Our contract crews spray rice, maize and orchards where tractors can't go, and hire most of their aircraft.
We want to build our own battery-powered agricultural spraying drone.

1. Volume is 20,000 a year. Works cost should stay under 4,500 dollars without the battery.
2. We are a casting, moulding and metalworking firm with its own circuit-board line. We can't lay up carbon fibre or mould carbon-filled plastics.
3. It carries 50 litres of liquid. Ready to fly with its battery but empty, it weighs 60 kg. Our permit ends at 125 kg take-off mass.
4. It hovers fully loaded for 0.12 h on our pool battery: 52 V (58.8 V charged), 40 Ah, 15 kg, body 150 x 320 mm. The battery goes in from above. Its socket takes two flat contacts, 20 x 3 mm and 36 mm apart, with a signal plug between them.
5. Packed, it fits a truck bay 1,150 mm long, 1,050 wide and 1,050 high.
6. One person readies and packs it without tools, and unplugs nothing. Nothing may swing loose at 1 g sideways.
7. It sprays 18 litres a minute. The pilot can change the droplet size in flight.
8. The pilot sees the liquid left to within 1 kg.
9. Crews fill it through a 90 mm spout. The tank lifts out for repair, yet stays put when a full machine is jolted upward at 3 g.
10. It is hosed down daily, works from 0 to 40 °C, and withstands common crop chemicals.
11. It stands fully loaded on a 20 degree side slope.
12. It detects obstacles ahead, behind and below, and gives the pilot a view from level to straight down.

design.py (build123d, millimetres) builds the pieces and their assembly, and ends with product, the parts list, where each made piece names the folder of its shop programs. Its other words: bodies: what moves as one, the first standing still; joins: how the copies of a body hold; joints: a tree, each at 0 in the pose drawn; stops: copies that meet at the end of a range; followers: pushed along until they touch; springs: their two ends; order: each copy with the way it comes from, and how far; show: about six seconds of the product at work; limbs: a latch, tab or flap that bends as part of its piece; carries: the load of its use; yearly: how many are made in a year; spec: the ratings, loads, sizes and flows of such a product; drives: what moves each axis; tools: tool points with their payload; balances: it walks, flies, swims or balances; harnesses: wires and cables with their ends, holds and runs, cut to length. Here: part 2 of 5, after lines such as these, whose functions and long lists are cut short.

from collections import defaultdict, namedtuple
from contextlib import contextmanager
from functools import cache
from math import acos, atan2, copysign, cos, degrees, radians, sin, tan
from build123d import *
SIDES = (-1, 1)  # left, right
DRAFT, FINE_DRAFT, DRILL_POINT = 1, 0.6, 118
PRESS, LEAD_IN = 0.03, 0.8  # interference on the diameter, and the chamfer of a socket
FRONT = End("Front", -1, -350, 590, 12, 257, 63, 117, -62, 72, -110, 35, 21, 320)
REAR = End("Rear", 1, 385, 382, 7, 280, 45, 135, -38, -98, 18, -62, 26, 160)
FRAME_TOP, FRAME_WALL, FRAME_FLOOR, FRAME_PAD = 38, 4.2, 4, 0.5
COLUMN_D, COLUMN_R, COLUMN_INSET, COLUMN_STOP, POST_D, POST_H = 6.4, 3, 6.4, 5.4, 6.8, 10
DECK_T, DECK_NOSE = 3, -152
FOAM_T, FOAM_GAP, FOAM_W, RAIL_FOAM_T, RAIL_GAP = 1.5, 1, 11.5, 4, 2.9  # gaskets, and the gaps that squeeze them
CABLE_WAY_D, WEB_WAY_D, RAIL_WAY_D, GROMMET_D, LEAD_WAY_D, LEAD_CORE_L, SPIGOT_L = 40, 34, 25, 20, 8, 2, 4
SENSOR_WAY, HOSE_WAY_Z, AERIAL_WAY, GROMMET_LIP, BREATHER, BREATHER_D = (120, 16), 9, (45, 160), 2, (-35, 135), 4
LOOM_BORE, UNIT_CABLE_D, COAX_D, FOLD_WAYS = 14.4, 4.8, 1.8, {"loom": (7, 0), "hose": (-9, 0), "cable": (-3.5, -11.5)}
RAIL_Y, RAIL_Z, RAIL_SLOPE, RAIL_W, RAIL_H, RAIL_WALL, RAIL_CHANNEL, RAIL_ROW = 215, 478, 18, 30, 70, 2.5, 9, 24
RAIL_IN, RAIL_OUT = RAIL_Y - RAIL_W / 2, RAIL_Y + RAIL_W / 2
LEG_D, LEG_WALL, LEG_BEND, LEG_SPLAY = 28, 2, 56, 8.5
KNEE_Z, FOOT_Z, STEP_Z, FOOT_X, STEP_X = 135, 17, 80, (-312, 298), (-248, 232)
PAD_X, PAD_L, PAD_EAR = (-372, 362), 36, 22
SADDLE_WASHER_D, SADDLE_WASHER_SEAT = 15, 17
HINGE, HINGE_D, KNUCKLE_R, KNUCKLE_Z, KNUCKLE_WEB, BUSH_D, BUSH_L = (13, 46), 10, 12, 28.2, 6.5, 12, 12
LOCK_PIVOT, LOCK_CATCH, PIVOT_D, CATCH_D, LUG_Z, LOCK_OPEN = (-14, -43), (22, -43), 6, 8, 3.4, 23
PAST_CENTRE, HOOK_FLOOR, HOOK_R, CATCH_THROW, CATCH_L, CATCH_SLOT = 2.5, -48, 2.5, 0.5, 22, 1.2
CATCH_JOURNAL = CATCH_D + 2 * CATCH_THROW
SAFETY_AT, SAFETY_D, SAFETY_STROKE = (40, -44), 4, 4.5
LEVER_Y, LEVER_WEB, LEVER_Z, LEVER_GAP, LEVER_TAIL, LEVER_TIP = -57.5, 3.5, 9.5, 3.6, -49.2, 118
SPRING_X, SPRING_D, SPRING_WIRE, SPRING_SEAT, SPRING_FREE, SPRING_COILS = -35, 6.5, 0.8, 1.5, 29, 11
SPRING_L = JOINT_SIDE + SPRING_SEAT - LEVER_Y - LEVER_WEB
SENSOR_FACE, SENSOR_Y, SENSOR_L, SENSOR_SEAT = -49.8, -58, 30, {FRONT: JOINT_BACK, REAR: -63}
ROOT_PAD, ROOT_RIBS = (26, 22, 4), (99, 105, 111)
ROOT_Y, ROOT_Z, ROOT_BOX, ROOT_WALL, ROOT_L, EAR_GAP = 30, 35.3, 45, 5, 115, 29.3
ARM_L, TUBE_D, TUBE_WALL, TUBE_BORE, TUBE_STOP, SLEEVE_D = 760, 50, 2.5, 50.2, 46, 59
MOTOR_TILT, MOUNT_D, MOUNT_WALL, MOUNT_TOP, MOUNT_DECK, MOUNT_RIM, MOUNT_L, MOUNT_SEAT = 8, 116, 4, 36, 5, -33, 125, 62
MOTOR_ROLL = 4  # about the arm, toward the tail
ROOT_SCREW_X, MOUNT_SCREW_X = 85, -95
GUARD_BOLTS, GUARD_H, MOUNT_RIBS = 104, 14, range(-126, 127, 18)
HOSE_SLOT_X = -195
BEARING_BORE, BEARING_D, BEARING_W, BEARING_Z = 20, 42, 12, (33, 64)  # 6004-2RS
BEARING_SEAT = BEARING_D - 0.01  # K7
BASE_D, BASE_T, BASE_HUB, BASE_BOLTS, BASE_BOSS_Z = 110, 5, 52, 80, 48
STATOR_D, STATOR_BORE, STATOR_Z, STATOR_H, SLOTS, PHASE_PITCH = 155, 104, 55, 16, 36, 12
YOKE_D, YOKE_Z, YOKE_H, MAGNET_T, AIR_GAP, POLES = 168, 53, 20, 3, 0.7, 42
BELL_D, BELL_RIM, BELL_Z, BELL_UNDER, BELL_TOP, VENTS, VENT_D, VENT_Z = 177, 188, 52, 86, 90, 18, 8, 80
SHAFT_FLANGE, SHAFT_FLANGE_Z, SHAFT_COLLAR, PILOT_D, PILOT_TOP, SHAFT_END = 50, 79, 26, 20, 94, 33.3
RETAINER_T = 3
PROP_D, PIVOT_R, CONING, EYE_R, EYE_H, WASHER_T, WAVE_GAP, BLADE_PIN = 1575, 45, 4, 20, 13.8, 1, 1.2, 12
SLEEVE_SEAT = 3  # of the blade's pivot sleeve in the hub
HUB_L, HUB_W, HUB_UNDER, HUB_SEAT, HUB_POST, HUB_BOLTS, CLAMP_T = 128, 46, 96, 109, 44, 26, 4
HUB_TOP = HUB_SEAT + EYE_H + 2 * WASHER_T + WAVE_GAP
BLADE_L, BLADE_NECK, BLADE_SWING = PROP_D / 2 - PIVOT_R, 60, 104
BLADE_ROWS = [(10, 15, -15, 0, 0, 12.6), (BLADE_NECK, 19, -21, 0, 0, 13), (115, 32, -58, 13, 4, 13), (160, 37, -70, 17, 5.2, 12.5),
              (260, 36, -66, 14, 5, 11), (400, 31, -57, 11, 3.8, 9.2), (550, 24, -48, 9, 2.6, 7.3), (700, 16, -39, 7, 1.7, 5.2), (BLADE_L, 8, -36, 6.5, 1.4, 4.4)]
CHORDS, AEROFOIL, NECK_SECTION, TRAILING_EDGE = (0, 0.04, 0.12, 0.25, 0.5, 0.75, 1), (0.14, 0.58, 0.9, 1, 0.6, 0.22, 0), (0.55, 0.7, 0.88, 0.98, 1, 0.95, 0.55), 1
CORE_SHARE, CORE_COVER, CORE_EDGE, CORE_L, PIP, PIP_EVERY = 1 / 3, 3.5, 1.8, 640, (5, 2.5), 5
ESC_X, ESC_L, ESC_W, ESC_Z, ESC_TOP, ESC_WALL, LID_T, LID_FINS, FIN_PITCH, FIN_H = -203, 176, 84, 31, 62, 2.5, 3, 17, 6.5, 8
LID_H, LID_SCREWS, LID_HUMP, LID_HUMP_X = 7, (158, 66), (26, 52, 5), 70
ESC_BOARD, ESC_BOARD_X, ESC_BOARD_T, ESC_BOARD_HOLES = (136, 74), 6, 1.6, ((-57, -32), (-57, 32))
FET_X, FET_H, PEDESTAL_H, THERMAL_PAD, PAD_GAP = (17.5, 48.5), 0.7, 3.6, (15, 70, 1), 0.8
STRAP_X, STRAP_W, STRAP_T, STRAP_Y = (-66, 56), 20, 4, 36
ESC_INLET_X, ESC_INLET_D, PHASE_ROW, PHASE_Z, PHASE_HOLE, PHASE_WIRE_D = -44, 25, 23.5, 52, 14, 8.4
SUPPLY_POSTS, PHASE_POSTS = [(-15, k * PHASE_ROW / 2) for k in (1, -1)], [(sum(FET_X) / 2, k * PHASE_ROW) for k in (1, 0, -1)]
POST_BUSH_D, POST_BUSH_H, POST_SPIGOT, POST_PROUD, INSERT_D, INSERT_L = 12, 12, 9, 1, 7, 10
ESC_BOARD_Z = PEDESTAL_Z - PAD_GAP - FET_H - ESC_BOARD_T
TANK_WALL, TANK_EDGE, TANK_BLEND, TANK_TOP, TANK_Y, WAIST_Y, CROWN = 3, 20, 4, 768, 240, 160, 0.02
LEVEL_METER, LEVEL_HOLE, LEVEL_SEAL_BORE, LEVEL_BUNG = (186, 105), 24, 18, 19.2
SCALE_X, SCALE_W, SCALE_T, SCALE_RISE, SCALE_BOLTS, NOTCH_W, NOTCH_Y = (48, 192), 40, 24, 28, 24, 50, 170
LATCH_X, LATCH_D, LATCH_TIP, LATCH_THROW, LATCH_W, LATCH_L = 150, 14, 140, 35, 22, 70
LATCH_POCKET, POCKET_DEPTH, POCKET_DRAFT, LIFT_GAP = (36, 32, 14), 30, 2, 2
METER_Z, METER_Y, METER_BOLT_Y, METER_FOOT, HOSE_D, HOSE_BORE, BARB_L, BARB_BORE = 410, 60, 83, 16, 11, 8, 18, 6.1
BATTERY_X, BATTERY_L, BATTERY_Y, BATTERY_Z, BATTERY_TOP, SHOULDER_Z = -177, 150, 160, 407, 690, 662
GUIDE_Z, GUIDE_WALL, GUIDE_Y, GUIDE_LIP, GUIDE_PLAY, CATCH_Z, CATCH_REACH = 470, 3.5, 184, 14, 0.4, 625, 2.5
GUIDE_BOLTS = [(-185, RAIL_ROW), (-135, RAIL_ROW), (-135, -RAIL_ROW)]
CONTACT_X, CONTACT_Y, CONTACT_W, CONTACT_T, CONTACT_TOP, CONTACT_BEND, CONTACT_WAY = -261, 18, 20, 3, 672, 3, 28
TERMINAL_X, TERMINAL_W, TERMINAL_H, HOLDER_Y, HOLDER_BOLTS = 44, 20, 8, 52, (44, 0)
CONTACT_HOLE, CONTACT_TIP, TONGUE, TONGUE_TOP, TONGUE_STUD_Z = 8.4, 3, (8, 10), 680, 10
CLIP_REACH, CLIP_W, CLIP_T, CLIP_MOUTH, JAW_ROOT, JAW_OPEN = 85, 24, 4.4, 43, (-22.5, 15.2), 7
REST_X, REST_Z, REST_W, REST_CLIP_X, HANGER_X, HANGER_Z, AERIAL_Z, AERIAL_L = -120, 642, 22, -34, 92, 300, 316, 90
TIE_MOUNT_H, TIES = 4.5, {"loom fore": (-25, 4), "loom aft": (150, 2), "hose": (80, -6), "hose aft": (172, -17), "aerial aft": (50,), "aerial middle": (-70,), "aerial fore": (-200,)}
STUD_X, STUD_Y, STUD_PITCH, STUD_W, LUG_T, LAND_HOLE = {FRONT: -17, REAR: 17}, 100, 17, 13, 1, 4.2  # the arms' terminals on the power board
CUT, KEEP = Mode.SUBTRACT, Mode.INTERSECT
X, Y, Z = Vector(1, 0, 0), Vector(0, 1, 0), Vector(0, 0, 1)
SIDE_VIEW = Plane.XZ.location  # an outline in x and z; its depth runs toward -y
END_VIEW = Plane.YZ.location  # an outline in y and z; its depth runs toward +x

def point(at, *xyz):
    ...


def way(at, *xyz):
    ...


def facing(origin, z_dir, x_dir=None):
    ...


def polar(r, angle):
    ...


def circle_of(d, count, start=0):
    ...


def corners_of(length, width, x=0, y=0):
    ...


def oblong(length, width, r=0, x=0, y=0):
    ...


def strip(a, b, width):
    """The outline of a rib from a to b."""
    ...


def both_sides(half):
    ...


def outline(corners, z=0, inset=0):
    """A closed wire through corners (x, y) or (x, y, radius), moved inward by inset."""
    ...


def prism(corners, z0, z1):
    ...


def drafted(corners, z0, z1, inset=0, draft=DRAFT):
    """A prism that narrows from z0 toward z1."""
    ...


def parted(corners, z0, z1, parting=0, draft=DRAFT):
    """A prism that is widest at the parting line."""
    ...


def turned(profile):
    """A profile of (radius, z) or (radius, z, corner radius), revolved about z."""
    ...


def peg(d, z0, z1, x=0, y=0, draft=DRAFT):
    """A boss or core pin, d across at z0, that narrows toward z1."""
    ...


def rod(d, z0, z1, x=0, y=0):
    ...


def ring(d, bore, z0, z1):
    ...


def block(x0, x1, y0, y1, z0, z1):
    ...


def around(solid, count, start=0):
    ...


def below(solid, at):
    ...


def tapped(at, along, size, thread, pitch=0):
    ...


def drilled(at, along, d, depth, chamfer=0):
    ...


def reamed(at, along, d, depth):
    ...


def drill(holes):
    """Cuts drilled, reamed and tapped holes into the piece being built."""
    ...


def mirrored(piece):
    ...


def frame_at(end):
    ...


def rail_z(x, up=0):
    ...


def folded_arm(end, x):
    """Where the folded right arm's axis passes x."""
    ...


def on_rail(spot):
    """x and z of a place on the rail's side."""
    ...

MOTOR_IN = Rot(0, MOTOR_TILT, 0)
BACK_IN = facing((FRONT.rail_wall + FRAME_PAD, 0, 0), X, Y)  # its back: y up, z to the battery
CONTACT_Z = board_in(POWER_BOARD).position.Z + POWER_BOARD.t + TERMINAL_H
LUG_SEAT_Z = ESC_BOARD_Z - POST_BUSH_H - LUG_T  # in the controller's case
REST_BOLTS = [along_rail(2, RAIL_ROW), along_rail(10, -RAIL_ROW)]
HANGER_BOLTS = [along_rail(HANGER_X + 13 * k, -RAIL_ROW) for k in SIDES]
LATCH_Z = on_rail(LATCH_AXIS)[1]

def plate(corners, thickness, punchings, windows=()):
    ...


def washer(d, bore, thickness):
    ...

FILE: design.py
@cache
def make_saddle_washer():
    """Gives the brace's screw a flat seat on the leg; origin on the leg's axis."""
    with BuildPart() as saddle:
        add(peg(SADDLE_WASHER_D, SADDLE_WASHER_SEAT, 8))
        add([rod(6.6, 0, SADDLE_WASHER_SEAT), Rot(0, 90 - LEG_SPLAY, 0) * rod(LEG_D, -30, 30)], mode=CUT)
    return saddle.part


@cache
def make_foot_pad():
    """A slit rubber sleeve with two ears; z runs along the skid."""
    with BuildPart() as pad:
        with BuildSketch():
            Circle(FOOT_Z)
            with Locations((0, PAD_EAR - 3)):
                RectangleRounded(9, 16, 2)
            Circle(LEG_D / 2, mode=CUT)
            with Locations((0, PAD_EAR)):
                Rectangle(1.5, 20, mode=CUT)
        extrude(amount=PAD_L / 2, both=True)
        add(END_VIEW * rod(4.5, -6, 6, PAD_EAR), mode=CUT)
    return pad.part


# ---------------------------------------------------------------- battery bay

def guide_outline():
    return oblong(BATTERY_L + 2 * (GUIDE_PLAY + GUIDE_WALL), SHOULDER_Z - GUIDE_Z, 5, BATTERY_X, (SHOULDER_Z + GUIDE_Z) / 2)


@cache
def make_left_battery_guide():
    """A ribbed cheek with two lips round the battery's corners; drawn in the product's frame."""
    face, half = BATTERY_Y + GUIDE_PLAY, GUIDE_WALL / 2
    back, lip_x = face + GUIDE_WALL, BATTERY_L / 2 + GUIDE_PLAY + GUIDE_WALL / 2
    with BuildPart() as guide:
        add(SIDE_VIEW * drafted(guide_outline(), face, GUIDE_Y))
        add(SIDE_VIEW * drafted(guide_outline(), GUIDE_Y, back, 3.2), mode=CUT)
        lip = [(-half, GUIDE_Z + 7), (half, GUIDE_Z + 7), (half, SHOULDER_Z - 7), (half - 1.4, SHOULDER_Z - 7), (-half, SHOULDER_Z - 20)]  # bevelled at the top
        add([SIDE_VIEW * drafted([(BATTERY_X + k * (lip_x + x), z) for x, z in lip], face, face - GUIDE_LIP) for k in SIDES])
        ribs = [strip((BATTERY_X - lip_x, z), (BATTERY_X + lip_x, z), 2.4) for z in (520, 590)]
        ribs += [strip((BATTERY_X + 28 * k, GUIDE_Z + 2), (BATTERY_X + 28 * k, SHOULDER_Z - 2), 2.4) for k in SIDES]
        add([SIDE_VIEW * drafted(rib, back - 1, back + 14) for rib in ribs])
        add([SIDE_VIEW * peg(11.5, back - 1, RAIL_IN, *on_rail(spot), FINE_DRAFT) for spot in GUIDE_BOLTS])
        add([SIDE_VIEW * peg(4.6, face, RAIL_IN, *on_rail(spot), FINE_DRAFT) for spot in GUIDE_BOLTS], mode=CUT)
        add(SIDE_VIEW * peg(16, back - 1, RAIL_OUT - 12, REST_X, REST_Z))  # strut to the arm rest
        add(SIDE_VIEW * peg(11, RAIL_OUT - 13, RAIL_OUT, REST_X, REST_Z))
        add([SIDE_VIEW * peg(10, face, RAIL_OUT - 15, REST_X, REST_Z), SIDE_VIEW * peg(4, RAIL_OUT, RAIL_OUT - 16, REST_X, REST_Z, FINE_DRAFT)], mode=CUT)
        add(SIDE_VIEW * drafted(oblong(34, 16, 1, BATTERY_X, CATCH_Z - 8), face, back + 1, draft=-DRAFT), mode=CUT)  # the battery's catch snaps in here
    return guide.part


@cache
def make_right_battery_guide():
    return mirrored(make_left_battery_guide())


@cache
def make_battery():
    """Its socket floats 1.5 mm each way in the connector's housing, and is drawn in one with it."""
    front, plan, mouth = BATTERY_X - BATTERY_L / 2, oblong(BATTERY_L, 2 * BATTERY_Y, 6, BATTERY_X), SHOULDER_Z - 16
    slots = [(oblong(CONTACT_T, CONTACT_W + 1, 0, CONTACT_X - CONTACT_T / 2, k * CONTACT_Y), CONTACT_TOP) for k in SIDES]
    slots.append((oblong(TONGUE[0] + 0.4, TONGUE[1] + 0.4, 0, CONTACT_X - CONTACT_T / 2), TONGUE_TOP))
    with BuildPart() as battery:
        add([prism(plan, BATTERY_Z + 20, SHOULDER_Z), drafted(plan, BATTERY_Z + 20, BATTERY_Z + 8, draft=24)])  # the tapered foot finds the guides
        add(drafted(oblong(BATTERY_L + 4, 2 * BATTERY_Y + 16, 14, BATTERY_X), SHOULDER_Z, BATTERY_TOP, draft=8))
        add([prism(oblong(28, 28, 5, x, y), BATTERY_Z, BATTERY_Z + 9) for x, y in corners_of(BATTERY_L - 42, 2 * BATTERY_Y - 42, BATTERY_X)])
        add([block(BATTERY_X - 45, BATTERY_X + 45, k * (BATTERY_Y - 3), k * BATTERY_Y, z, z + 6) for k in SIDES for z in range(BATTERY_Z + 24, GUIDE_Z, 12)], mode=CUT)
        add([block(x - 3, x + 3, y - 5, y + 5, BATTERY_Z + 30, SHOULDER_Z - 40) for x in (front, front + BATTERY_L) for y in range(-120, 121, 20)], mode=CUT)  # cooling grooves
        handle = [(-105, BATTERY_TOP), (-70, BATTERY_TOP + 42, 30), (70, BATTERY_TOP + 42, 30), (105, BATTERY_TOP), (85, BATTERY_TOP), (62, BATTERY_TOP + 30, 20), (-62, BATTERY_TOP + 30, 20), (-85, BATTERY_TOP)]
        add(END_VIEW * prism(handle, BATTERY_X - 4, BATTERY_X + 26))
        add([drafted(oblong(24, 28, 7, BATTERY_X - 30, k * 128), BATTERY_TOP, BATTERY_TOP + 20, draft=8) for k in SIDES])  # release buttons
        add(rod(16, BATTERY_TOP, BATTERY_TOP + 2, BATTERY_X + 50))  # power button
        add(prism(oblong(40, 90, 6, front - 8), mouth, BATTERY_TOP - 4))  # connector
        add([cut for slot, top in slots for cut in (prism(slot, mouth, top + 3), drafted(slot, mouth + 3, mouth, draft=-20))], mode=CUT)
        catch = [(-1, 0.4), (CATCH_REACH, 0.4), (CATCH_REACH, 3), (-1, 14)]
        add([END_VIEW * prism([(k * (BATTERY_Y + y), CATCH_Z - z) for y, z in catch], BATTERY_X - 14, BATTERY_X + 14) for k in SIDES])
    return battery.part


def contact_corner():
    """The outer corner of the contact blade's bend in the front frame, and the length of its upright leg."""
    frame = frame_at(FRONT)
    x = (CONTACT_X - point(frame, 0, 0, CONTACT_Z).X) / way(frame, X).X
    return x, CONTACT_TOP - point(frame, x, 0, CONTACT_Z).Z


@cache
def make_contact_blade():
    """Origin under its screw hole."""
    corner, leg = contact_corner()
    corner, angle = corner - TERMINAL_X, 90 - FRONT.lean
    (x, z), (u, w) = polar(leg, angle), polar(CONTACT_T, angle + 90)
    shape = [(-10, 0), (corner, 0, CONTACT_BEND + CONTACT_T), (corner + x, z), (corner + x + u, z + w), (corner - CONTACT_T * tan(radians(angle / 2)), CONTACT_T, CONTACT_BEND), (-10, CONTACT_T)]
    with BuildPart() as blade:
        with BuildSketch(Plane.XZ):
            add(Face(outline(shape)))
        extrude(amount=CONTACT_W / 2, both=True)
        chamfer(blade.edges().filter_by(lambda edge: abs(edge.length - CONTACT_T) < 0.01).sort_by(Axis.Z)[-2:], CONTACT_TIP)
        add(rod(CONTACT_HOLE, 0, CONTACT_T), mode=CUT)
    return blade.part


@cache
def make_contact_holder():
    """Insulates the blades where they pass the frame's wall, and backs them; z points to the battery."""
    level, slope = CONTACT_Z + CONTACT_T / 2, tan(radians(FRONT.lean))
    face = contact_corner()[0] - BACK_IN.position.X

    def wedge(x, proud, low):
        high = [(y, face + (y - CONTACT_Z) * slope + proud) for y in (low, 28)]
        return drafted(strip((x, low), (x, 28), 3), 1, 40) & (END_VIEW * prism([(low, 0), *high, (28, 0)], -60, 60))

    with BuildPart() as holder:
        add(drafted(oblong(2 * HOLDER_Y, 86, 5, y=-13), 0, 3))
        add([wedge(k * (CONTACT_Y + 14), 4, level - 10) for k in SIDES])  # barriers
        add(drafted(strip((0, level - 10), (0, TONGUE_STUD_Z - 12.2), 3), 1, 15))  # and one that clocks the signal plug
        add([wedge(k * CONTACT_Y, -CONTACT_T - 0.2, level + 14) for k in SIDES])
        add([peg(CONTACT_WAY - 0.4, 0, -8, k * CONTACT_Y, level) for k in SIDES])
        add([peg(CONTACT_WAY - 5, -8, 0, k * CONTACT_Y, level) for k in SIDES], mode=CUT)
        add([drafted(oblong(CONTACT_W + 0.5, CONTACT_T + 0.5, 0, k * CONTACT_Y, level), 0, 3) for k in SIDES], mode=CUT)
        add([rod(4.5, 0, 3, k * HOLDER_BOLTS[0], HOLDER_BOLTS[1]) for k in SIDES] + [rod(12.4, 0, 3, 0, TONGUE_STUD_Z)], mode=CUT)
    return holder.part


@cache
def make_signal_plug():
    """Drawn in the product's frame. Its pointed tongue meets the pack's socket before the blades do, and centres it."""
    seat = frame_at(FRONT) * BACK_IN * Pos(0, TONGUE_STUD_Z, 3)
    tongue = oblong(*TONGUE, 0, CONTACT_X - CONTACT_T / 2)
    with BuildPart() as signal:
        add([seat * rod(12, -16, 0), seat * prism(oblong(15, 24, 2), 0, 3), seat * prism(oblong(TONGUE[1] - 1, 20), 3, 18)])
        add([prism(tongue, seat.position.Z - 8, TONGUE_TOP - 6), drafted(tongue, TONGUE_TOP - 6, TONGUE_TOP, draft=25)])
    return signal.part


@cache
def make_power_terminal():
    return plate(oblong(TERMINAL_W, TERMINAL_W, 1), TERMINAL_H, [(0, 0, 8)])


@cache
def make_arm_terminal():
    return plate(oblong(STUD_W, STUD_W, 1), TERMINAL_H, [(0, 0, 6)])


# ---------------------------------------------------------------- rests for the folded arms

def rest_outline():
    (x0, z0), (x1, z1) = (on_rail(spot) for spot in REST_BOLTS)
    half, clip = REST_W / 2, folded_arm(FRONT, REST_CLIP_X)

    def post(z, k, r):
        return x0 + (x1 - x0) * (z - z0) / (z1 - z0) + k * half, z, r

    return [(REST_X - half, REST_Z + half, 9), (REST_X - half, REST_Z - half, 9), post(REST_Z - half, -1, 14), post(z1 - half, -1, 8), post(z1 - half, 1, 8),
            post(clip.Z + half, 1, 12), (clip.X - 12, clip.Z + half, 12), (clip.X - 45, REST_Z + half, 20)]


def rest_face():
    return folded_arm(FRONT, REST_CLIP_X).Y - CLIP_REACH


@cache
def make_left_arm_rest():
    """A cranked channel from the rail to the battery guide; drawn in the product's frame."""
    clip, face = folded_arm(FRONT, REST_CLIP_X), rest_face()
    bosses = [(*on_rail(spot), 5.5) for spot in REST_BOLTS] + [(REST_X, REST_Z, 5.5), (clip.X, clip.Z, 3.8)]
    with BuildPart() as rest:
        add(SIDE_VIEW * drafted(rest_outline(), RAIL_OUT, face))
        add(SIDE_VIEW * drafted(rest_outline(), RAIL_OUT, face - 3, 2.6), mode=CUT)
        add([SIDE_VIEW * peg(10.5, face - 1, RAIL_OUT, x, z) for x, z, _ in bosses])
        add([SIDE_VIEW * peg(d + 0.3, RAIL_OUT, face, x, z, FINE_DRAFT) for x, z, d in bosses], mode=CUT)
    return rest.part


@cache
def make_right_arm_rest():
    return mirrored(make_left_arm_rest())


def hanger_outline():
    x, neck = HANGER_X, rail_z(HANGER_X) - 70
    return [(x - 28, rail_z(x - 28, 8), 6), (x - 28, rail_z(x - 28, -38), 12), (x - 15, neck, 20), (x - 15, HANGER_Z, 8),
            (x + 15, HANGER_Z, 8), (x + 15, neck, 20), (x + 28, rail_z(x + 28, -34), 12), (x + 28, rail_z(x + 28, 8), 6)]


@cache
def make_left_clip_hanger():
    """Hangs from the rail, and carries the rear arm's clip and a radio antenna; drawn in the product's frame."""
    clip = folded_arm(REAR, HANGER_X)
    face = clip.Y - CLIP_REACH
    with BuildPart() as hanger:
        add(SIDE_VIEW * drafted(hanger_outline(), RAIL_OUT, RAIL_OUT + 16))
        add(SIDE_VIEW * drafted(hanger_outline(), RAIL_OUT + 16, RAIL_OUT + 3, 2.8), mode=CUT)
        add(SIDE_VIEW * peg(21, RAIL_OUT + 1, face, clip.X, clip.Z))
        add(SIDE_VIEW * peg(15.6, RAIL_OUT, face - 3, clip.X, clip.Z), mode=CUT)
        add(SIDE_VIEW * peg(9, face - 1, face - 13, clip.X, clip.Z))
        add(SIDE_VIEW * peg(4, face - 14, face, clip.X, clip.Z, FINE_DRAFT), mode=CUT)
        add([SIDE_VIEW * rod(5.5, RAIL_OUT, RAIL_OUT + 4, *spot) for spot in (*map(on_rail, HANGER_BOLTS), (HANGER_X, AERIAL_Z))], mode=CUT)
    return hanger.part


@cache
def make_right_clip_hanger():
    return mirrored(make_left_clip_hanger())


@cache
def make_tie_mount():
    """The tie passes along y."""
    with BuildPart() as mount:
        add([prism(oblong(19, 19, 2), 0, 1.2), prism(oblong(9, 6), 0, TIE_MOUNT_H)])
        add(block(-2.8, 2.8, -4, 4, 1.2, TIE_MOUNT_H - 1.3), mode=CUT)
    return mount.part


@cache
def make_arm_clip():
    """Origin on the folded tube's axis, z along it; the mouth looks toward +x."""
    r = TUBE_D / 2 + 0.1
    with BuildPart() as clip:
        stem = [(-CLIP_REACH - 3, -11), (6 - r, -15), (6 - r, 15), (-CLIP_REACH - 3, 11)]
        add(below(drafted(stem, -CLIP_W / 2, CLIP_W / 2, draft=FINE_DRAFT), facing((-CLIP_REACH, 0, 0), -X)))
        add(drafted(both_sides([(4 - CLIP_REACH, 8, 2), (8 - r, 12)]), CLIP_W / 2, -CLIP_W / 2, draft=FINE_DRAFT), mode=CUT)
        add(peg(2 * (r + CLIP_T), -CLIP_W / 2, CLIP_W / 2, draft=FINE_DRAFT))
        add(peg(2 * r, -CLIP_W / 2, CLIP_W / 2, draft=-FINE_DRAFT), mode=CUT)
        add(drafted(both_sides([(0, CLIP_MOUTH / 2), (14, CLIP_MOUTH / 2), (34, CLIP_MOUTH / 2 + 12)]), CLIP_W / 2, -CLIP_W / 2), mode=CUT)
        add([END_VIEW * rod(5.5, -CLIP_REACH, 6 - CLIP_REACH), END_VIEW * peg(12, 4 - r, -r - 6)], mode=CUT)
    return clip.part


# ---------------------------------------------------------------- arms

def tube_socket_core(seat, mouth, through):
    """The cored socket for the arm tube, along z, with stock for boring."""
    r = TUBE_BORE / 2
    return turned([(0, through), (TUBE_STOP / 2 - 0.3, through), (TUBE_STOP / 2, seat + 0.5), (r - 1.2, seat + 0.5), (r - 0.4, mouth), (0, mouth)])


def tube_socket(seat, mouth):
    """The same as bored, with its lead-in."""
    r = TUBE_BORE / 2
    return turned([(0, seat), (r, seat), (r, mouth - LEAD_IN), (r + LEAD_IN, mouth), (0, mouth)])


def root_channel():
    """The room between the root's ears, open toward the hinge."""
    return SIDE_VIEW * drafted([(-20, -28.2), (ROOT_BOX - ROOT_WALL, -28.2, 3), (ROOT_BOX - ROOT_WALL, 28.2, 3), (-20, 28.2)], ROOT_Y - ROOT_WALL, -70, draft=-FINE_DRAFT)

@cache
def root_casting():
    (x, y), r = HINGE, SLEEVE_D / 2
    plan = [(0, -ROOT_Y), (ROOT_BOX + 2, -ROOT_Y), (ROOT_BOX + 2, ROOT_Y), (ROOT_BOX - 7, ROOT_Y), (x + 7.5, y + KNUCKLE_R, KNUCKLE_R - 0.5), (1, y + KNUCKLE_R, KNUCKLE_R - 0.5), (0, ROOT_Y)]
    lug = [(LOCK_CATCH[0] - 15, 2 - ROOT_Y), (LOCK_CATCH[0] - 9, LEVER_Y + LEVER_WEB, 9), (SAFETY_AT[0] + 2, LEVER_Y + LEVER_WEB), (ROOT_BOX + 0.5, SAFETY_AT[1] - 4, 4), (ROOT_BOX + 1.5, 2 - ROOT_Y)]
    with BuildPart() as root:
        add(SIDE_VIEW * parted([(-10, -ROOT_Z), (ROOT_BOX, -ROOT_Z, 6), (ROOT_BOX, ROOT_Z, 6), (-10, ROOT_Z)], -70, 40, draft=FINE_DRAFT))
        add(prism(plan, -40, 40), mode=KEEP)
        add(END_VIEW * rod(SLEEVE_D, ROOT_BOX - 3, ROOT_L))
        add([END_VIEW * turned([(r - 1, at - 2), (r + 1.2, at - 1), (r + 1.2, at + 1), (r - 1, at + 2)]) for at in ROOT_RIBS])
        add(SIDE_VIEW * parted(both_sides([(ROOT_BOX - 6, ROOT_Z - 0.5), (ROOT_L - 20, SLEEVE_D / 2 - 1)]), -2, 2, draft=3))  # gussets
        add(prism(lug, -5, 5) & (SIDE_VIEW * drafted(oblong(80, 2 * LUG_Z, 0, LOCK_CATCH[0]), ROOT_Y - 2, 60, draft=FINE_DRAFT)))
        add(root_channel(), mode=CUT)
        add(END_VIEW * tube_socket_core(ROOT_BOX, ROOT_L, ROOT_BOX - 8), mode=CUT)
    return root.part


def sleeve_screws(x):
    return [tapped((x, k * SLEEVE_D / 2, 0), Y * -k, 5, 7) for k in SIDES]


def root_holes():
    x, y = LOCK_CATCH
    lock = [tapped((x, LEVER_Y + LEVER_WEB, 0), Y, 4, 8), reamed((x, y + CATCH_THROW, LUG_Z), -Z, CATCH_JOURNAL, 2 * LUG_Z + 4), drilled((*SAFETY_AT, LUG_Z), -Z, SAFETY_D + 1, 2 * LUG_Z + 2)]
    return [reamed((*HINGE, ROOT_Z), -Z, HINGE_D, 2 * ROOT_Z + 4), *lock, *sleeve_screws(ROOT_SCREW_X)]


@cache
def make_arm_root():
    with BuildPart() as root:
        add(root_casting())
        add(END_VIEW * tube_socket(ROOT_BOX, ROOT_L), mode=CUT)
        add(block(-1, HINGE[0] + KNUCKLE_R + 2, ROOT_Y, 70, -EAR_GAP, EAR_GAP), mode=CUT)
        add([END_VIEW * rod(16, -1, HINGE[0] + KNUCKLE_R + 2, ROOT_Y, k * (EAR_GAP - 8)) for k in SIDES], mode=CUT)
        bevel = 2 * LEAD_IN  # leads the ears over the bushes
        add([SIDE_VIEW * prism([(0, k * EAR_GAP - bevel), (bevel, k * EAR_GAP), (0, k * EAR_GAP + bevel)], -70, -ROOT_Y - 3) for k in SIDES], mode=CUT)
        add([END_VIEW * Pos(ROOT_Y + 3, k * EAR_GAP) * turned([(0, 0), (bevel, 0), (0, bevel)]) for k in SIDES], mode=CUT)
        drill(root_holes())
    return root.part


@cache
def make_root_pad():
    with BuildPart() as pad:
        add(drafted(oblong(*ROOT_PAD[:2], 6), 0, ROOT_PAD[2], draft=3))
        fillet(pad.edges().group_by(Axis.Z)[-1], 2)
    return pad.part


def lever_room():
    """The channel between the lever's cheeks."""
    web = LEVER_Y + LEVER_WEB
    side = [(LEVER_TAIL - 5, web), (42, web), (92, web + 14), (LEVER_TIP + 5, web + 10), (LEVER_TIP + 5, -20), (LEVER_TAIL - 5, -20)]
    return prism(side, -20, 20) & (SIDE_VIEW * drafted(oblong(300, 2 * LEVER_GAP), -web + 1, 15, draft=-FINE_DRAFT))


@cache
def lever_casting():
    (x, y), r, edge = LOCK_CATCH, CATCH_D / 2, LOCK_PIVOT[1] + 8
    side = [(LEVER_TAIL, y - 3), (LEVER_TAIL + 2.5, LEVER_Y, 1), (42.5, LEVER_Y, 20), (92.5, LEVER_Y + 14, 20), (LEVER_TIP - 0.2, LEVER_Y + 10.5), (LEVER_TIP, y - 3), (LEVER_TIP - 1, y + 3, 2), (92, edge),
            (x + r - 0.65, edge, 2), (x + r - 0.85, HOOK_FLOOR, HOOK_R), (x - r - 3, HOOK_FLOOR, 2), (x - r - 4, edge, 2), (LOCK_PIVOT[0] - 3, edge, 7)]
    with BuildPart() as lever:
        with BuildSketch():
            add(Face(outline(side)))
        extrude(amount=LEVER_Z, both=True)
        add(SIDE_VIEW * parted(oblong(300, 2 * LEVER_Z - 0.2), 20, 70, 3 - y, 1.5), mode=KEEP)
        add(lever_room(), mode=CUT)
        add(SIDE_VIEW * peg(4.4, -LEVER_Y - 1, -LEVER_Y - LEVER_WEB - 3, SPRING_X, draft=8))  # locates the spring
    return lever.part


def hook_in():
    """On the catch pin's axis; x is square to the hook's face, which has passed dead centre when the lever is shut."""
    return Pos(*LOCK_CATCH) * Rot(0, 0, PAST_CENTRE)


def lever_holes():
    return [reamed((*LOCK_PIVOT, LEVER_Z), -Z, PIVOT_D + 0.1, 2 * LEVER_Z + 3), tapped((*SAFETY_AT, LEVER_Z), -Z, 8, 2 * LEVER_Z + 2.5, 1)]


@cache
def make_lock_lever():
    with BuildPart() as lever:
        add(lever_casting())
        low = HOOK_FLOOR - LOCK_CATCH[1]
        add(hook_in() * prism([(CATCH_D / 2, 12), (CATCH_D / 2 - 2 * HOOK_R, 12), (CATCH_D / 2 - 2 * HOOK_R, low + HOOK_R), (CATCH_D / 2, low + HOOK_R)], -LEVER_Z, LEVER_Z), mode=CUT)
        add(hook_in() * rod(2 * HOOK_R, -LEVER_Z, LEVER_Z, CATCH_D / 2 - HOOK_R, low + HOOK_R), mode=CUT)
        drill(lever_holes())
    return lever.part


@cache
def make_catch_pin():
    """An eccentric: it is turned by its slot until the shut lever draws the root hard on its stop, and a set screw holds it there."""
    with BuildPart() as pin:
        Cylinder(CATCH_D / 2, CATCH_L)
        chamfer(pin.edges().filter_by(GeomType.CIRCLE), 0.4)
        add(rod(CATCH_JOURNAL - 0.03, 0.1 - LUG_Z, LUG_Z - 0.1, 0, CATCH_THROW))
        add(rod(CATCH_JOURNAL - 0.03, -CATCH_L, CATCH_L, 0, CATCH_THROW), mode=KEEP)
        add(block(-CATCH_SLOT / 2, CATCH_SLOT / 2, -CATCH_D, CATCH_D, CATCH_L / 2 - CATCH_SLOT, CATCH_L), mode=CUT)
    return pin.part


@cache
def make_safety_plunger():
    """Origin on the lever's cheek."""
    with BuildPart() as body:
        with BuildSketch():
            RegularPolygon(5, 6, major_radius=False)
        extrude(amount=6)
        add(rod(8, -5.5, 0))
        add([rod(SAFETY_D + 0.1, -6, 6), rod(5.6, -3, SAFETY_STROKE - 1)], mode=CUT)
    return body.part


@cache
def make_safety_pin():
    with BuildPart() as pin:
        add([rod(SAFETY_D, -9.5, 6), rod(5.5, -3, -1), turned([(0, 6), (4, 6), (4, 9), (7, 11), (7, 14, 2), (0, 14)])])
    return pin.part


@cache
def make_lock_spring():
    return washer(SPRING_D, SPRING_D - 2 * SPRING_WIRE, SPRING_L)


@cache
def make_hinge_bush():
    r = (BUSH_D + PRESS) / 2
    with BuildPart() as bush:
        add(turned([(HINGE_D / 2 + 0.03, 1), (9, 1), (9, 0), (r, 0), (r, 1.5 - BUSH_L), (r - 0.3, 1 - BUSH_L), (HINGE_D / 2 + 0.03, 1 - BUSH_L)]))
    return bush.part


@cache
def make_arm_sensor():
    with BuildPart() as sensor:
        Cylinder(4, SENSOR_L, align=(Align.CENTER, Align.CENTER, Align.MAX))
    return sensor.part


@cache
def make_sensor_nut():
    with BuildPart() as nut:
        with BuildSketch():
            RegularPolygon(6.5, 6, major_radius=False)
            Circle(4, mode=CUT)
        extrude(amount=4)
    return nut.part


def arm_tube(side):
    with BuildPart() as tube:
        add(END_VIEW * ring(TUBE_D, TUBE_D - 2 * TUBE_WALL, ROOT_BOX - ARM_L, -MOUNT_SEAT))
        add([Rot(roll, 0, 0) * SIDE_VIEW * rod(5.1, -TUBE_D, TUBE_D, x) for x, roll in ((ROOT_SCREW_X - ARM_L, -side * MOTOR_ROLL), (MOUNT_SCREW_X, 0))], mode=CUT)
        add(rod(ESC_INLET_D + 0.4, 0, TUBE_D, ESC_X + ESC_INLET_X), mode=CUT)
        add(prism(oblong(50, 15, 7, HOSE_SLOT_X), -TUBE_D, 0), mode=CUT)
    return tube.part


@cache
def make_right_arm_tube():
    return arm_tube(1)


@cache
def make_left_arm_tube():
    return arm_tube(-1)


def mount_room(wall=MOUNT_WALL):
    return below(peg(MOUNT_D - 2 * wall, MOUNT_RIM, 60), MOTOR_IN * Pos(0, 0, MOUNT_TOP - MOUNT_DECK))


@cache
def mount_casting():
    r, lean = MOUNT_D / 2, tan(radians(DRAFT))
    under_deck = MOTOR_IN * Pos(0, 0, MOUNT_TOP - 2)
    with BuildPart() as mount:
        add(below(turned([(0, MOUNT_RIM), (r + MOUNT_RIM * lean, MOUNT_RIM), (r, 0), (r - 60 * lean, 60), (0, 60)]), MOTOR_IN * Pos(0, 0, MOUNT_TOP)))
        add(END_VIEW * Rot(0, 0, 90) * rod(SLEEVE_D, -MOUNT_L, -40))
        add([below(Rot(0, 0, turn) * parted(oblong(5, 4, 0, r), MOUNT_RIM + 6, 46), under_deck) for turn in MOUNT_RIBS])
        add(mount_room(), mode=CUT)
        add([below(peg(COLUMN_D, MOUNT_RIM, 60, x, y, -FINE_DRAFT), under_deck) for x, y in circle_of(GUARD_BOLTS, 4, 45)])
        add(Rot(0, -90, 0) * tube_socket_core(MOUNT_SEAT, MOUNT_L, 44), mode=CUT)
        add(peg(BASE_HUB - 4, 20, 50, under_deck.position.X, draft=2), mode=CUT)
    return mount.part


def mount_holes():
    return [*(tapped((x, y, MOUNT_RIM), Z, 3, 9) for x, y in circle_of(GUARD_BOLTS, 4, 45)), *sleeve_screws(MOUNT_SCREW_X)]


@cache
def make_motor_mount():
    with BuildPart() as mount:
        add(mount_casting())
        add(Rot(0, -90, 0) * tube_socket(MOUNT_SEAT, MOUNT_L), mode=CUT)
        deck = [(0, 0, BASE_HUB + 0.1), *((x, y, 6.6) for x, y in circle_of(BASE_BOLTS, 4))]
        add([MOTOR_IN * rod(d, MOUNT_TOP - MOUNT_DECK - 1, MOUNT_TOP + 1, x, y) for x, y, d in deck], mode=CUT)
        drill(mount_holes())
    return mount.part


@cache
def make_mount_guard():
    """Closes a front motor mount from below; its rim lies on z = 0."""
    r = MOUNT_D / 2 - 0.6
    with BuildPart() as guard:
        add(turned([(0, -GUARD_H), (r - 17, -GUARD_H, 6), (r - 10, -3), (r - 0.1, -3), (r, 0), (r - 11.6, 0), (r - 18.6, 3 - GUARD_H, 3), (0, 3 - GUARD_H)]))
        add([rod(3.4, -4, 0, x, y) for x, y in circle_of(GUARD_BOLTS, 4, 45)], mode=CUT)
    return guard.part


# ---------------------------------------------------------------- motors

def base_profile(stock):
    """Half section of the motor base; stock is what the lathe takes off."""
    (low, high), top, seat, hub = BEARING_Z, STATOR_Z + STATOR_H, BEARING_SEAT / 2, BASE_HUB / 2
    web, taper = MOUNT_TOP + BASE_T, stock / 3
    return [(seat - stock + taper, low), (hub + stock - taper, low), (hub + stock, MOUNT_TOP - stock), (BASE_D / 2, MOUNT_TOP - stock), (BASE_D / 2, MOUNT_TOP + 1), (BASE_D / 2 - 0.4, STATOR_Z + stock),
            (STATOR_BORE / 2 + stock, STATOR_Z + stock), (STATOR_BORE / 2 + stock - taper, top), (STATOR_BORE / 2 - 3, top), (STATOR_BORE / 2 - 3.6, web, 1.5), (hub + 0.4, web, 1.5),
            (hub - 0.7, high + BEARING_W), (seat - stock + taper, high + BEARING_W), (seat - stock, high + stock), (seat - 1.4, high + stock), (seat - 1.8, low + BEARING_W - stock), (seat - stock, low + BEARING_W - stock)]


def motor_base(stock):
    web = MOUNT_TOP + BASE_T
    with BuildPart() as base:
        add(turned(base_profile(stock)))
        add(around(drafted(strip((BASE_HUB / 2 - 2, 0), (STATOR_BORE / 2 - 2, 0), 3), web - 1, web + 20), 4, 45))
        add([peg(12, web - 1, BASE_BOSS_Z, x, y, 2) for x, y in circle_of(BASE_BOLTS, 4)])
        add([peg(4.6, BASE_BOSS_Z, MOUNT_TOP - 1, x, y, 1.5) for x, y in circle_of(BASE_BOLTS, 4)], mode=CUT)
    return base.part


def base_holes():
    return [tapped((x, y, MOUNT_TOP), Z, 6, BASE_BOSS_Z - MOUNT_TOP + 2) for x, y in circle_of(BASE_BOLTS, 4)]


@cache
def make_motor_base():
    with BuildPart() as base:
        add(motor_base(0))
        drill(base_holes())
    return base.part


@cache
def make_motor_stator():
    r = STATOR_D / 2
    with BuildPart() as stator:
        with BuildSketch(Plane.XY.offset(STATOR_Z)):
            Circle(r)
            Circle(STATOR_BORE / 2 + 0.03, mode=CUT)
            with PolarLocations(r - 9, SLOTS, 180 / SLOTS):
                Rectangle(20, 1.4, mode=CUT)
        extrude(amount=STATOR_H)
        with BuildSketch(Plane.XY.offset(STATOR_Z - 5)):  # coils
            with PolarLocations(r - 11, SLOTS):
                Rectangle(15, 8.4)
        extrude(amount=STATOR_H + 10)
        add(block(-r + 4, -r + 20, -PHASE_PITCH - 5, PHASE_PITCH + 5, STATOR_Z - 15, STATOR_Z - 4))  # the phase leads leave here
    return stator.part


@cache
def make_motor_rotor():
    inner = STATOR_D / 2 + AIR_GAP
    with BuildPart() as rotor:
        with BuildSketch(Plane.XY.offset(YOKE_Z)):
            Circle(YOKE_D / 2 - 0.03)
            Circle(inner + MAGNET_T - 0.3, mode=CUT)
            with PolarLocations(inner + MAGNET_T / 2, POLES):
                Rectangle(MAGNET_T, 9.5)
        extrude(amount=YOKE_H)
    return rotor.part


def motor_bell(stock):
    seat, shoulder, taper = YOKE_D / 2 - stock, YOKE_Z + YOKE_H - stock, stock / 2
    profile = [(PILOT_D / 2 - stock + taper / 2, BELL_UNDER), (YOKE_D / 2 - 2, BELL_UNDER), (YOKE_D / 2 - 1.6, shoulder), (seat, shoulder), (seat + taper, BELL_Z), (BELL_D / 2 - 0.7, BELL_Z), (BELL_D / 2, BELL_UNDER),
               (BELL_RIM / 2, BELL_UNDER), (BELL_RIM / 2 - 0.3, BELL_TOP - 1.5, 1.5), (BELL_RIM / 2 - 25, BELL_TOP), (PILOT_D / 2 - stock, BELL_TOP)]
    with BuildPart() as bell:
        add(turned(profile))
        add(around(drafted(strip((SHAFT_FLANGE / 2 + 3, 0), (YOKE_D / 2 - 1, 0), 3), BELL_UNDER + 1, BELL_UNDER - 7, draft=3), VENTS // 2, 180 / VENTS))  # fan vanes
        add(around(drafted(oblong(34, 8, 3, BELL_D / 2 - 30), BELL_TOP + 1, BELL_TOP - 1.6, draft=10), VENTS // 2), mode=CUT)  # radial slots in the top
    return bell.part


def bell_holes():
    vents = [drilled((x, y, VENT_Z), Vector(-x, -y).normalized(), VENT_D, 9) for x, y in circle_of(BELL_D, VENTS)]
    return vents + [drilled((x, y, BELL_TOP), -Z, 5.2, 7) for x, y in corners_of(HUB_BOLTS, HUB_BOLTS)]


@cache
def make_motor_bell():
    with BuildPart() as bell:
        add(motor_bell(0))
        drill(bell_holes())
    return bell.part


def shaft_journal():
    """From the lower end to the flange's rim."""
    r, collar = BEARING_BORE / 2 + 0.005, BEARING_Z[1] + BEARING_W
    return [(r - 0.6, SHAFT_END), (r, SHAFT_END + 1), (r, collar), (SHAFT_COLLAR / 2, collar), (SHAFT_COLLAR / 2, SHAFT_FLANGE_Z), (SHAFT_FLANGE / 2, SHAFT_FLANGE_Z)]


def shaft_pilot():
    """From the upper end to the flange's rim."""
    r = PILOT_D / 2 - 0.02
    return [(r - 0.6, PILOT_TOP), (r, PILOT_TOP - 0.6), (r, BELL_UNDER), (SHAFT_FLANGE / 2, BELL_UNDER)]


def shaft_holes():
    return [tapped((0, 0, SHAFT_END), Z, 8, 16), *(tapped((x, y, BELL_UNDER), -Z, 5, 9) for x, y in corners_of(HUB_BOLTS, HUB_BOLTS))]


@cache
def make_motor_shaft():
    with BuildPart() as shaft:
        with BuildSketch(Plane.XZ):
            Polygon((0, SHAFT_END), *shaft_journal(), *shaft_pilot()[::-1], (0, PILOT_TOP), align=None)
        revolve(axis=Axis.Z)
        drill(shaft_holes())
    return shaft.part


@cache
def make_bearing_inner_ring():
    return washer(27, BEARING_BORE, BEARING_W)


@cache
def make_bearing_outer_ring():
    return washer(BEARING_D, 27.6, BEARING_W)


@cache
def make_bearing_spacer():
    return washer(25, 21, BEARING_Z[1] - BEARING_Z[0] - BEARING_W)


@cache
def make_shaft_retainer():
    return washer(SHAFT_COLLAR, 8.4, RETAINER_T)


# ---------------------------------------------------------------- propellers

def hub_forging(stock=1):
    middle = (HUB_UNDER + HUB_SEAT) / 2
    plan = [(-HUB_L / 2, -17, 15), (0, -HUB_W / 2 - 7, 80), (HUB_L / 2, -17, 15), (HUB_L / 2, 17, 15), (0, HUB_W / 2 + 7, 80), (-HUB_L / 2, 17, 15)]
    with BuildPart() as hub:
        add(parted(plan, HUB_UNDER, HUB_SEAT + stock, middle, 5))
        add(drafted(oblong(HUB_POST + 6, HUB_W, 5), HUB_SEAT - 2, HUB_TOP + stock, draft=5))
        add(peg(SHAFT_FLANGE + 2, HUB_UNDER + 1, BELL_TOP - stock, draft=5))
    return hub.part


@cache
def make_blade_hub():
    with BuildPart() as hub:
        add(hub_forging())
        add(block(-HUB_L, HUB_L, -HUB_W, HUB_W, BELL_TOP, HUB_TOP), mode=KEEP)
        add([block(k * HUB_POST / 2, k * HUB_L, -HUB_W, HUB_W, HUB_SEAT, HUB_TOP + 1) for k in SIDES], mode=CUT)
        add([rod(PILOT_D, BELL_TOP, HUB_TOP), *(rod(8, BELL_TOP, HUB_TOP, k * PIVOT_R) for k in SIDES)], mode=CUT)
        add([rod(BLADE_PIN, HUB_SEAT - SLEEVE_SEAT, HUB_SEAT, k * PIVOT_R) for k in SIDES], mode=CUT)
        add([rod(5.2, BELL_TOP, HUB_TOP, x, y) for x, y in corners_of(HUB_BOLTS, HUB_BOLTS)], mode=CUT)
    return hub.part


def clamp_outline():
    return [(-HUB_L / 2 + 2, -15, 14), (0, -HUB_W / 2 - 1, 80), (HUB_L / 2 - 2, -15, 14), (HUB_L / 2 - 2, 15, 14), (0, HUB_W / 2 + 1, 80), (-HUB_L / 2 + 2, 15, 14)]


def clamp_punchings():
    return [(0, 0, 14), *((k * PIVOT_R, 0, 8.4) for k in SIDES), *((x, y, 5.5) for x, y in corners_of(HUB_BOLTS, HUB_BOLTS))]


@cache
def make_blade_clamp():
    return plate(clamp_outline(), CLAMP_T, clamp_punchings())


@cache
def make_blade_washer():
    return washer(2 * EYE_R - 2, BLADE_PIN + 0.3, WASHER_T)


@cache
def make_wave_washer():
    """Keeps up the friction on the blade; it is bowed 2.3 high when free."""
    r, t, bow = 12, 0.5, WAVE_GAP - 0.4
    with BuildPart() as spring:
        with BuildSketch(Plane.XZ):
            with BuildLine():
                for z in (0, t):
                    ThreePointArc((-r - 0.2, z), (0, z + bow), (r + 0.2, z))
                for k in SIDES:
                    Line((k * (r + 0.2), 0), (k * (r + 0.2), t))
            make_face()
        extrude(amount=r + 1, both=True)
        add(ring(2 * r, BLADE_PIN + 0.5, -1, 3), mode=KEEP)
    return spring.part


@cache
def make_blade_sleeve():
    """The blade swings on it, and the bolt clamps through it."""
    return washer(BLADE_PIN - 0.02, 8.4, HUB_TOP - HUB_SEAT + SLEEVE_SEAT)


def blade_stations(count=31):
    """BLADE_ROWS at even steps, on curves that pass through them without overshoot, and run on past both ends."""
    rates = [[(v - u) / (b[0] - a[0]) for u, v in zip(a, b)] for a, b in zip(BLADE_ROWS, BLADE_ROWS[1:])]
    slopes = [rates[0], *([2 * p * q / (p + q) if p * q > 0 else 0 for p, q in zip(a, b)] for a, b in zip(rates, rates[1:])), rates[-1]]
    stations = []
    for n in range(count):
        x = BLADE_ROWS[0][0] + (BLADE_L - BLADE_ROWS[0][0]) * n / (count - 1)
        k = sum(row[0] < x for row in BLADE_ROWS[1:-1])
        h = BLADE_ROWS[k + 1][0] - BLADE_ROWS[k][0]
        t = (x - BLADE_ROWS[k][0]) / h
        stations.append([(1 + 2 * t) * (1 - t) ** 2 * a + t * (1 - t) ** 2 * h * p + t * t * (3 - 2 * t) * b + t * t * (t - 1) * h * q
                         for a, b, p, q in zip(BLADE_ROWS[k], BLADE_ROWS[k + 1], slopes[k], slopes[k + 1])])
    step = stations[1][0] - stations[0][0]
    return [[stations[0][0] - n * step, *stations[0][1:]] for n in (3, 2, 1)] + stations + [[BLADE_L + n * step, *stations[-1][1:]] for n in (1, 2)]


def blade_line(station, face):
    """The upper (1) or lower (-1) face of a section, or its mean line (0), from the leading edge back."""
    x, lead, trail, pitch, camber, thick = station
    share = min(max((x - BLADE_NECK + 20) / 90, 0), 1)
    share *= share * (3 - 2 * share)  # the neck blends into the aerofoil
    out = max(x - BLADE_NECK, 0)
    rise = tan(radians(CONING)) * (BLADE_L / (BLADE_L - BLADE_NECK - 25)) * out * out / (out + 25)
    spots = []
    for t, neck, foil in zip(CHORDS, NECK_SECTION, AEROFOIL):
        y, depth = lead + (trail - lead) * t, TRAILING_EDGE + (thick - TRAILING_EDGE) * (neck + (foil - neck) * share)
        spots.append(Vector(x, y, rise + y * tan(radians(pitch)) + camber * (4 * t * (1 - t) - 0.6) + face * depth / 2))
    return Edge.make_spline(spots, parameters=list(CHORDS))


def blade_loft(lines, tip):
    """Through pairs of upper and lower lines, from inside the eye to the tip."""
    sections = [Wire([upper, Edge.make_line(upper @ 1, lower @ 1), lower, Edge.make_line(lower @ 0, upper @ 0)]) for upper, lower in lines]
    return Solid.make_loft(sections) & block(BLADE_ROWS[0][0] + 1, tip, -100, 100, -100, 100)


def blade_eye(r, height):
    return Rot(0, 0, 180) * turned([(0, -height / 2), (r - 0.2, -height / 2), (r, 0), (r - 0.2, height / 2), (0, height / 2)])


@cache
def blade_shape():
    with BuildPart() as blade:
        add(blade_loft([(blade_line(station, 1), blade_line(station, -1)) for station in blade_stations()], BLADE_L))
        add(blade_eye(EYE_R, EYE_H))
        add(rod(BLADE_PIN + 0.2, -EYE_H / 2, EYE_H / 2), mode=CUT)
    return blade.part


def core_lines(station):
    """The core's upper and lower face, from behind the leading edge to where one shot is enough."""
    upper, lower = blade_line(station, CORE_SHARE), blade_line(station, -CORE_SHARE)
    front = CORE_COVER / upper.length
    back = 1 - front
    while back > 0.3 and (upper @ back - lower @ back).Z < CORE_EDGE:
        back -= 0.005
    return [Edge.make_spline([line @ (front + (back - front) * t) for t in CHORDS], parameters=list(CHORDS)) for line in (upper, lower)]


@cache
def core_pips():
    """They stand on both halves of the second mould, and keep the core in its middle."""
    pip = parted(oblong(*PIP), -EYE_H, EYE_H, draft=2)
    stations = [station for station in blade_stations() if 2 * BLADE_NECK < station[0] < CORE_L][::PIP_EVERY]
    return [Pos((upper @ t + lower @ t) / 2) * pip for upper, lower in map(core_lines, stations) for t in (0.25, 0.8)]


@cache
def core_plate():
    with BuildPart() as core:
        add(blade_loft(map(core_lines, blade_stations()), CORE_L))
        add(blade_eye(EYE_R - CORE_COVER, EYE_H * CORE_SHARE))
        add(Pos(CORE_COVER - EYE_R, 0) * block(-0.5, 1, -2.5, 2.5, -1.4, 1.4))  # the gate is cut off at this pad
    return core.part


@cache
def make_ccw_blade_core():
    with BuildPart() as core:
        add(core_plate())
        add([pip & blade_shape() for pip in core_pips()])
        add(rod(BLADE_PIN + 0.2, -EYE_H / 2, EYE_H / 2), mode=CUT)
    return core.part


@cache
def make_cw_blade_core():
    return mirrored(make_ccw_blade_core())


@cache
def make_ccw_blade():
    with BuildPart() as blade:
        add(blade_shape())
        add(core_plate(), mode=CUT)
        add(core_pips(), mode=CUT)
    return blade.part


@cache
def make_cw_blade():
    return mirrored(make_ccw_blade())


# ---------------------------------------------------------------- motor controllers: origin on the tube's axis

def esc_outline():
    return oblong(ESC_L, ESC_W, 10)


def esc_room(wall=ESC_WALL):
    return drafted(esc_outline(), ESC_TOP, ESC_Z + ESC_WALL, wall)


def esc_boss_cores():
    """Pins that thin the screw bosses, from inside and from below."""
    return ([peg(5, ESC_Z + 4, 20, x, k * STRAP_Y) for x in STRAP_X for k in SIDES], [peg(4.2, ESC_Z, ESC_TOP - 15, x, y) for x, y in corners_of(*LID_SCREWS)])


@cache
def esc_moulding():
    with BuildPart() as case:
        add(drafted(esc_outline(), ESC_TOP, ESC_Z))
        cradle = oblong(STRAP_X[1] - STRAP_X[0] + STRAP_W, 57, 4, sum(STRAP_X) / 2)
        add(drafted(cradle, ESC_Z + 1, 4))
        add(drafted(cradle, 4, ESC_Z, 2.5), mode=CUT)
        add([drafted(strip((x, k * 27), (x, k * STRAP_Y), 2.6), ESC_Z + 1, 5) for x in STRAP_X for k in SIDES])
        add([peg(9.6, ESC_Z + 1, 1, x, k * STRAP_Y, FINE_DRAFT) for x in STRAP_X for k in SIDES])
        add(END_VIEW * rod(TUBE_D, -ESC_L, ESC_L), mode=CUT)
        add(peg(ESC_INLET_D, ESC_Z + 1, TUBE_D / 2 - 4, ESC_INLET_X))  # enters the tube, and clocks the case
        add([esc_room(), peg(ESC_INLET_D - 4, ESC_Z + 4, 15, ESC_INLET_X)], mode=CUT)
        add([peg(3.5, 1, 17, x, k * STRAP_Y, FINE_DRAFT) for x in STRAP_X for k in SIDES], mode=CUT)
        add([peg(7.6, ESC_Z + 1, ESC_TOP + FOAM_GAP, x, y, FINE_DRAFT) for x, y in corners_of(*LID_SCREWS)])
        add([peg(2.9, ESC_TOP + FOAM_GAP, ESC_TOP - 11, x, y, FINE_DRAFT) for x, y in corners_of(*LID_SCREWS)], mode=CUT)
        add([pin for pins in esc_boss_cores() for pin in pins], mode=CUT)
        floor, seat = ESC_Z + ESC_WALL, LUG_SEAT_Z - 1
        add([peg(INSERT_D + 4.6, floor - 1, seat, x, y) for x, y in SUPPLY_POSTS + PHASE_POSTS] + [peg(6.6, floor - 1, ESC_BOARD_Z, x, y, FINE_DRAFT) for x, y in ESC_BOARD_HOLES])
        add([peg(INSERT_D, seat, floor + 1, x, y, FINE_DRAFT) for x, y in SUPPLY_POSTS + PHASE_POSTS] + [peg(2.5, ESC_BOARD_Z, floor + 2, x, y, FINE_DRAFT) for x, y in ESC_BOARD_HOLES], mode=CUT)
    return case.part


def esc_holes():
    return [drilled((ESC_L / 2, y, PHASE_Z), -X, PHASE_HOLE, 3.5) for _, y in PHASE_POSTS]


@cache
def make_controller_case():
    with BuildPart() as case:
        add(esc_moulding())
        drill(esc_holes())
    return case.part


def lid_room(wall=ESC_WALL):
    return drafted(esc_outline(), 0, LID_H - LID_T, wall, 10)


def lid_humps(top, inset=0):
    """The raised ends, beside the fins."""
    return [drafted(oblong(*LID_HUMP[:2], 7, k * LID_HUMP_X), LID_H - LID_T, top, inset, 10) for k in SIDES]


@cache
def make_controller_lid():
    under, top = LID_H - LID_T, LID_H + LID_HUMP[2]
    with BuildPart() as lid:
        add([drafted(esc_outline(), 0, LID_H, draft=10), *lid_humps(top)])
        add([lid_room(), *lid_humps(top - ESC_WALL, ESC_WALL)], mode=CUT)
        add([peg(8, under + 1, 0, x, y, 3) for x, y in corners_of(*LID_SCREWS)])
        add([drafted(oblong(*THERMAL_PAD[:2], 2, x), under - PEDESTAL_H, under + 1, draft=-10) for x in FET_X])  # the transistors' heat enters here
        add([drafted(oblong(2.8, ESC_W - 8, 1.2, (k - (LID_FINS - 1) / 2) * FIN_PITCH), LID_H - 1, LID_H + FIN_H, draft=3) for k in range(LID_FINS)])
        add([peg(4.2, 0, LID_H, x, y, 2) for x, y in corners_of(*LID_SCREWS)], mode=CUT)
    return lid.part


def gasket_window():
    return oblong(ESC_L - 7, ESC_W - 7, 6.5)


@cache
def make_lid_gasket():
    return plate(esc_outline(), FOAM_T, [], [gasket_window()])


@cache
def make_controller_strap():
    r, ear = TUBE_D / 2, STRAP_Y + 7
    with BuildPart() as strap:
        with BuildSketch(Plane.YZ):
            Circle(r + 3)
            with Locations((0, -STRAP_T / 2 - 0.5)):
                Rectangle(2 * ear + 4, STRAP_T - 1)
            Circle(r, mode=CUT)
        extrude(amount=STRAP_W, both=True)
        add(drafted(oblong(STRAP_W, 2 * ear, 6), -1, -r - 4), mode=KEEP)
        add([rod(4.6, -STRAP_T, 0, 0, k * STRAP_Y) for k in SIDES], mode=CUT)
    return strap.part


@cache
def make_controller_board():
    holes = [(x, y, 3.2) for x, y in ESC_BOARD_HOLES] + [(x, y, POST_SPIGOT + 0.2) for x, y in SUPPLY_POSTS + PHASE_POSTS]
    return plate(oblong(*ESC_BOARD, 3, ESC_BOARD_X), ESC_BOARD_T, holes)


@cache
def make_terminal_bush():
    """Origin under the board; it stands proud of it, so that the screw clamps only metal."""
    with BuildPart() as bush:
        add([ring(POST_BUSH_D, 5.3, -POST_BUSH_H, 0), ring(POST_SPIGOT, 5.3, 0, ESC_BOARD_T + POST_PROUD)])
    return bush.part


@cache
def make_terminal_insert():
    """Origin on its head; its knurl isn't drawn."""
    with BuildPart() as insert:
        add([rod(INSERT_D + 3, -1, 0), peg(INSERT_D + 0.08, -1, -INSERT_L, draft=FINE_DRAFT)])
        add(rod(5, 0, -INSERT_L), mode=CUT)
    return insert.part


@cache
def make_thermal_pad():
    return plate(oblong(*THERMAL_PAD[:2], 2), THERMAL_PAD[2], [])


def grommet(wall, hole, bores, grip=0):
    """Pushed in from above, barb first; bores are (x, y, d), and grip only so far from the barb's end if that is given."""
    r, lip, waist = hole / 2, GROMMET_LIP, 0.51 * hole + 0.3  # the hole squeezes its waist by more than 0.3 a side
    with BuildPart() as rubber:
        add(turned([(0, lip), (r + lip, lip, 1), (r + lip, 0), (waist, 0), (waist, -wall), (waist + 0.6, -wall), (r - 0.5, -wall - lip), (0, -wall - lip)]))
        add([rod(d, lip, -wall - lip, x, y) for x, y, d in bores] + [rod(hole - 3, lip, grip - wall - lip)] * bool(grip), mode=CUT)
    return rubber.part


@cache
def make_controller_grommet():
    return grommet(ESC_WALL, PHASE_HOLE, [(0, 0, PHASE_WIRE_D)])


@cache
def make_inlet_bung():
    """Origin on the case's floor."""
    r = ESC_INLET_D / 2 - 2
    with BuildPart() as bung:
        add(turned([(LOOM_BORE / 2, 1.5), (r + 2, 1.5), (r + 2, 0), (r + 0.3, 0), (r + 0.3, -4), (r - 0.6, -5), (LOOM_BORE / 2, -5)]))
    return bung.part


@cache
def make_frame_grommet():
    return grommet(5, GROMMET_D, [(0, 0, HOSE_D)])


@cache
def make_fold_grommet():
    return grommet(6, CABLE_WAY_D, [(0, 0, LOOM_BORE)], 6)

@cache
def make_rear_fold_grommet():
    return grommet(6, CABLE_WAY_D, [(*spot, d) for spot, d in zip(FOLD_WAYS.values(), (LOOM_BORE, HOSE_D, UNIT_CABLE_D))], 6)


@cache
def make_aerial_grommet():
    return grommet(FRAME_FLOOR, LEAD_WAY_D, [(0, 0, COAX_D)])


@cache
def make_deck_grommet():
    return grommet(DECK_T, LEAD_WAY_D, [(0, 0, COAX_D)])


@cache
def make_level_grommet():
    return grommet(TANK_WALL, LEVEL_HOLE, [(0, 0, LEVEL_SEAL_BORE)])


# ---------------------------------------------------------------- tank: drawn in the product's frame

def scale_top(x):
    return rail_z(x, RAIL_H / 2) + SCALE_RISE


def blend(body, other, r, mode=Mode.ADD):
    """Joins or cuts other, and rounds the edges where the two meet."""
    both = (body.cut(other) if mode is CUT else body.fuse(other)).solid()
    return both.fillet(r, new_edges(body, other, combined=both))


def latch_pocket():
    """Its outline at the bolt's tip, where the floor lies LIFT_GAP under the bolt."""
    floor = LATCH_Z - LATCH_D / 2 - LIFT_GAP
    return oblong(*LATCH_POCKET, LATCH_X, floor + LATCH_POCKET[1] / 2)
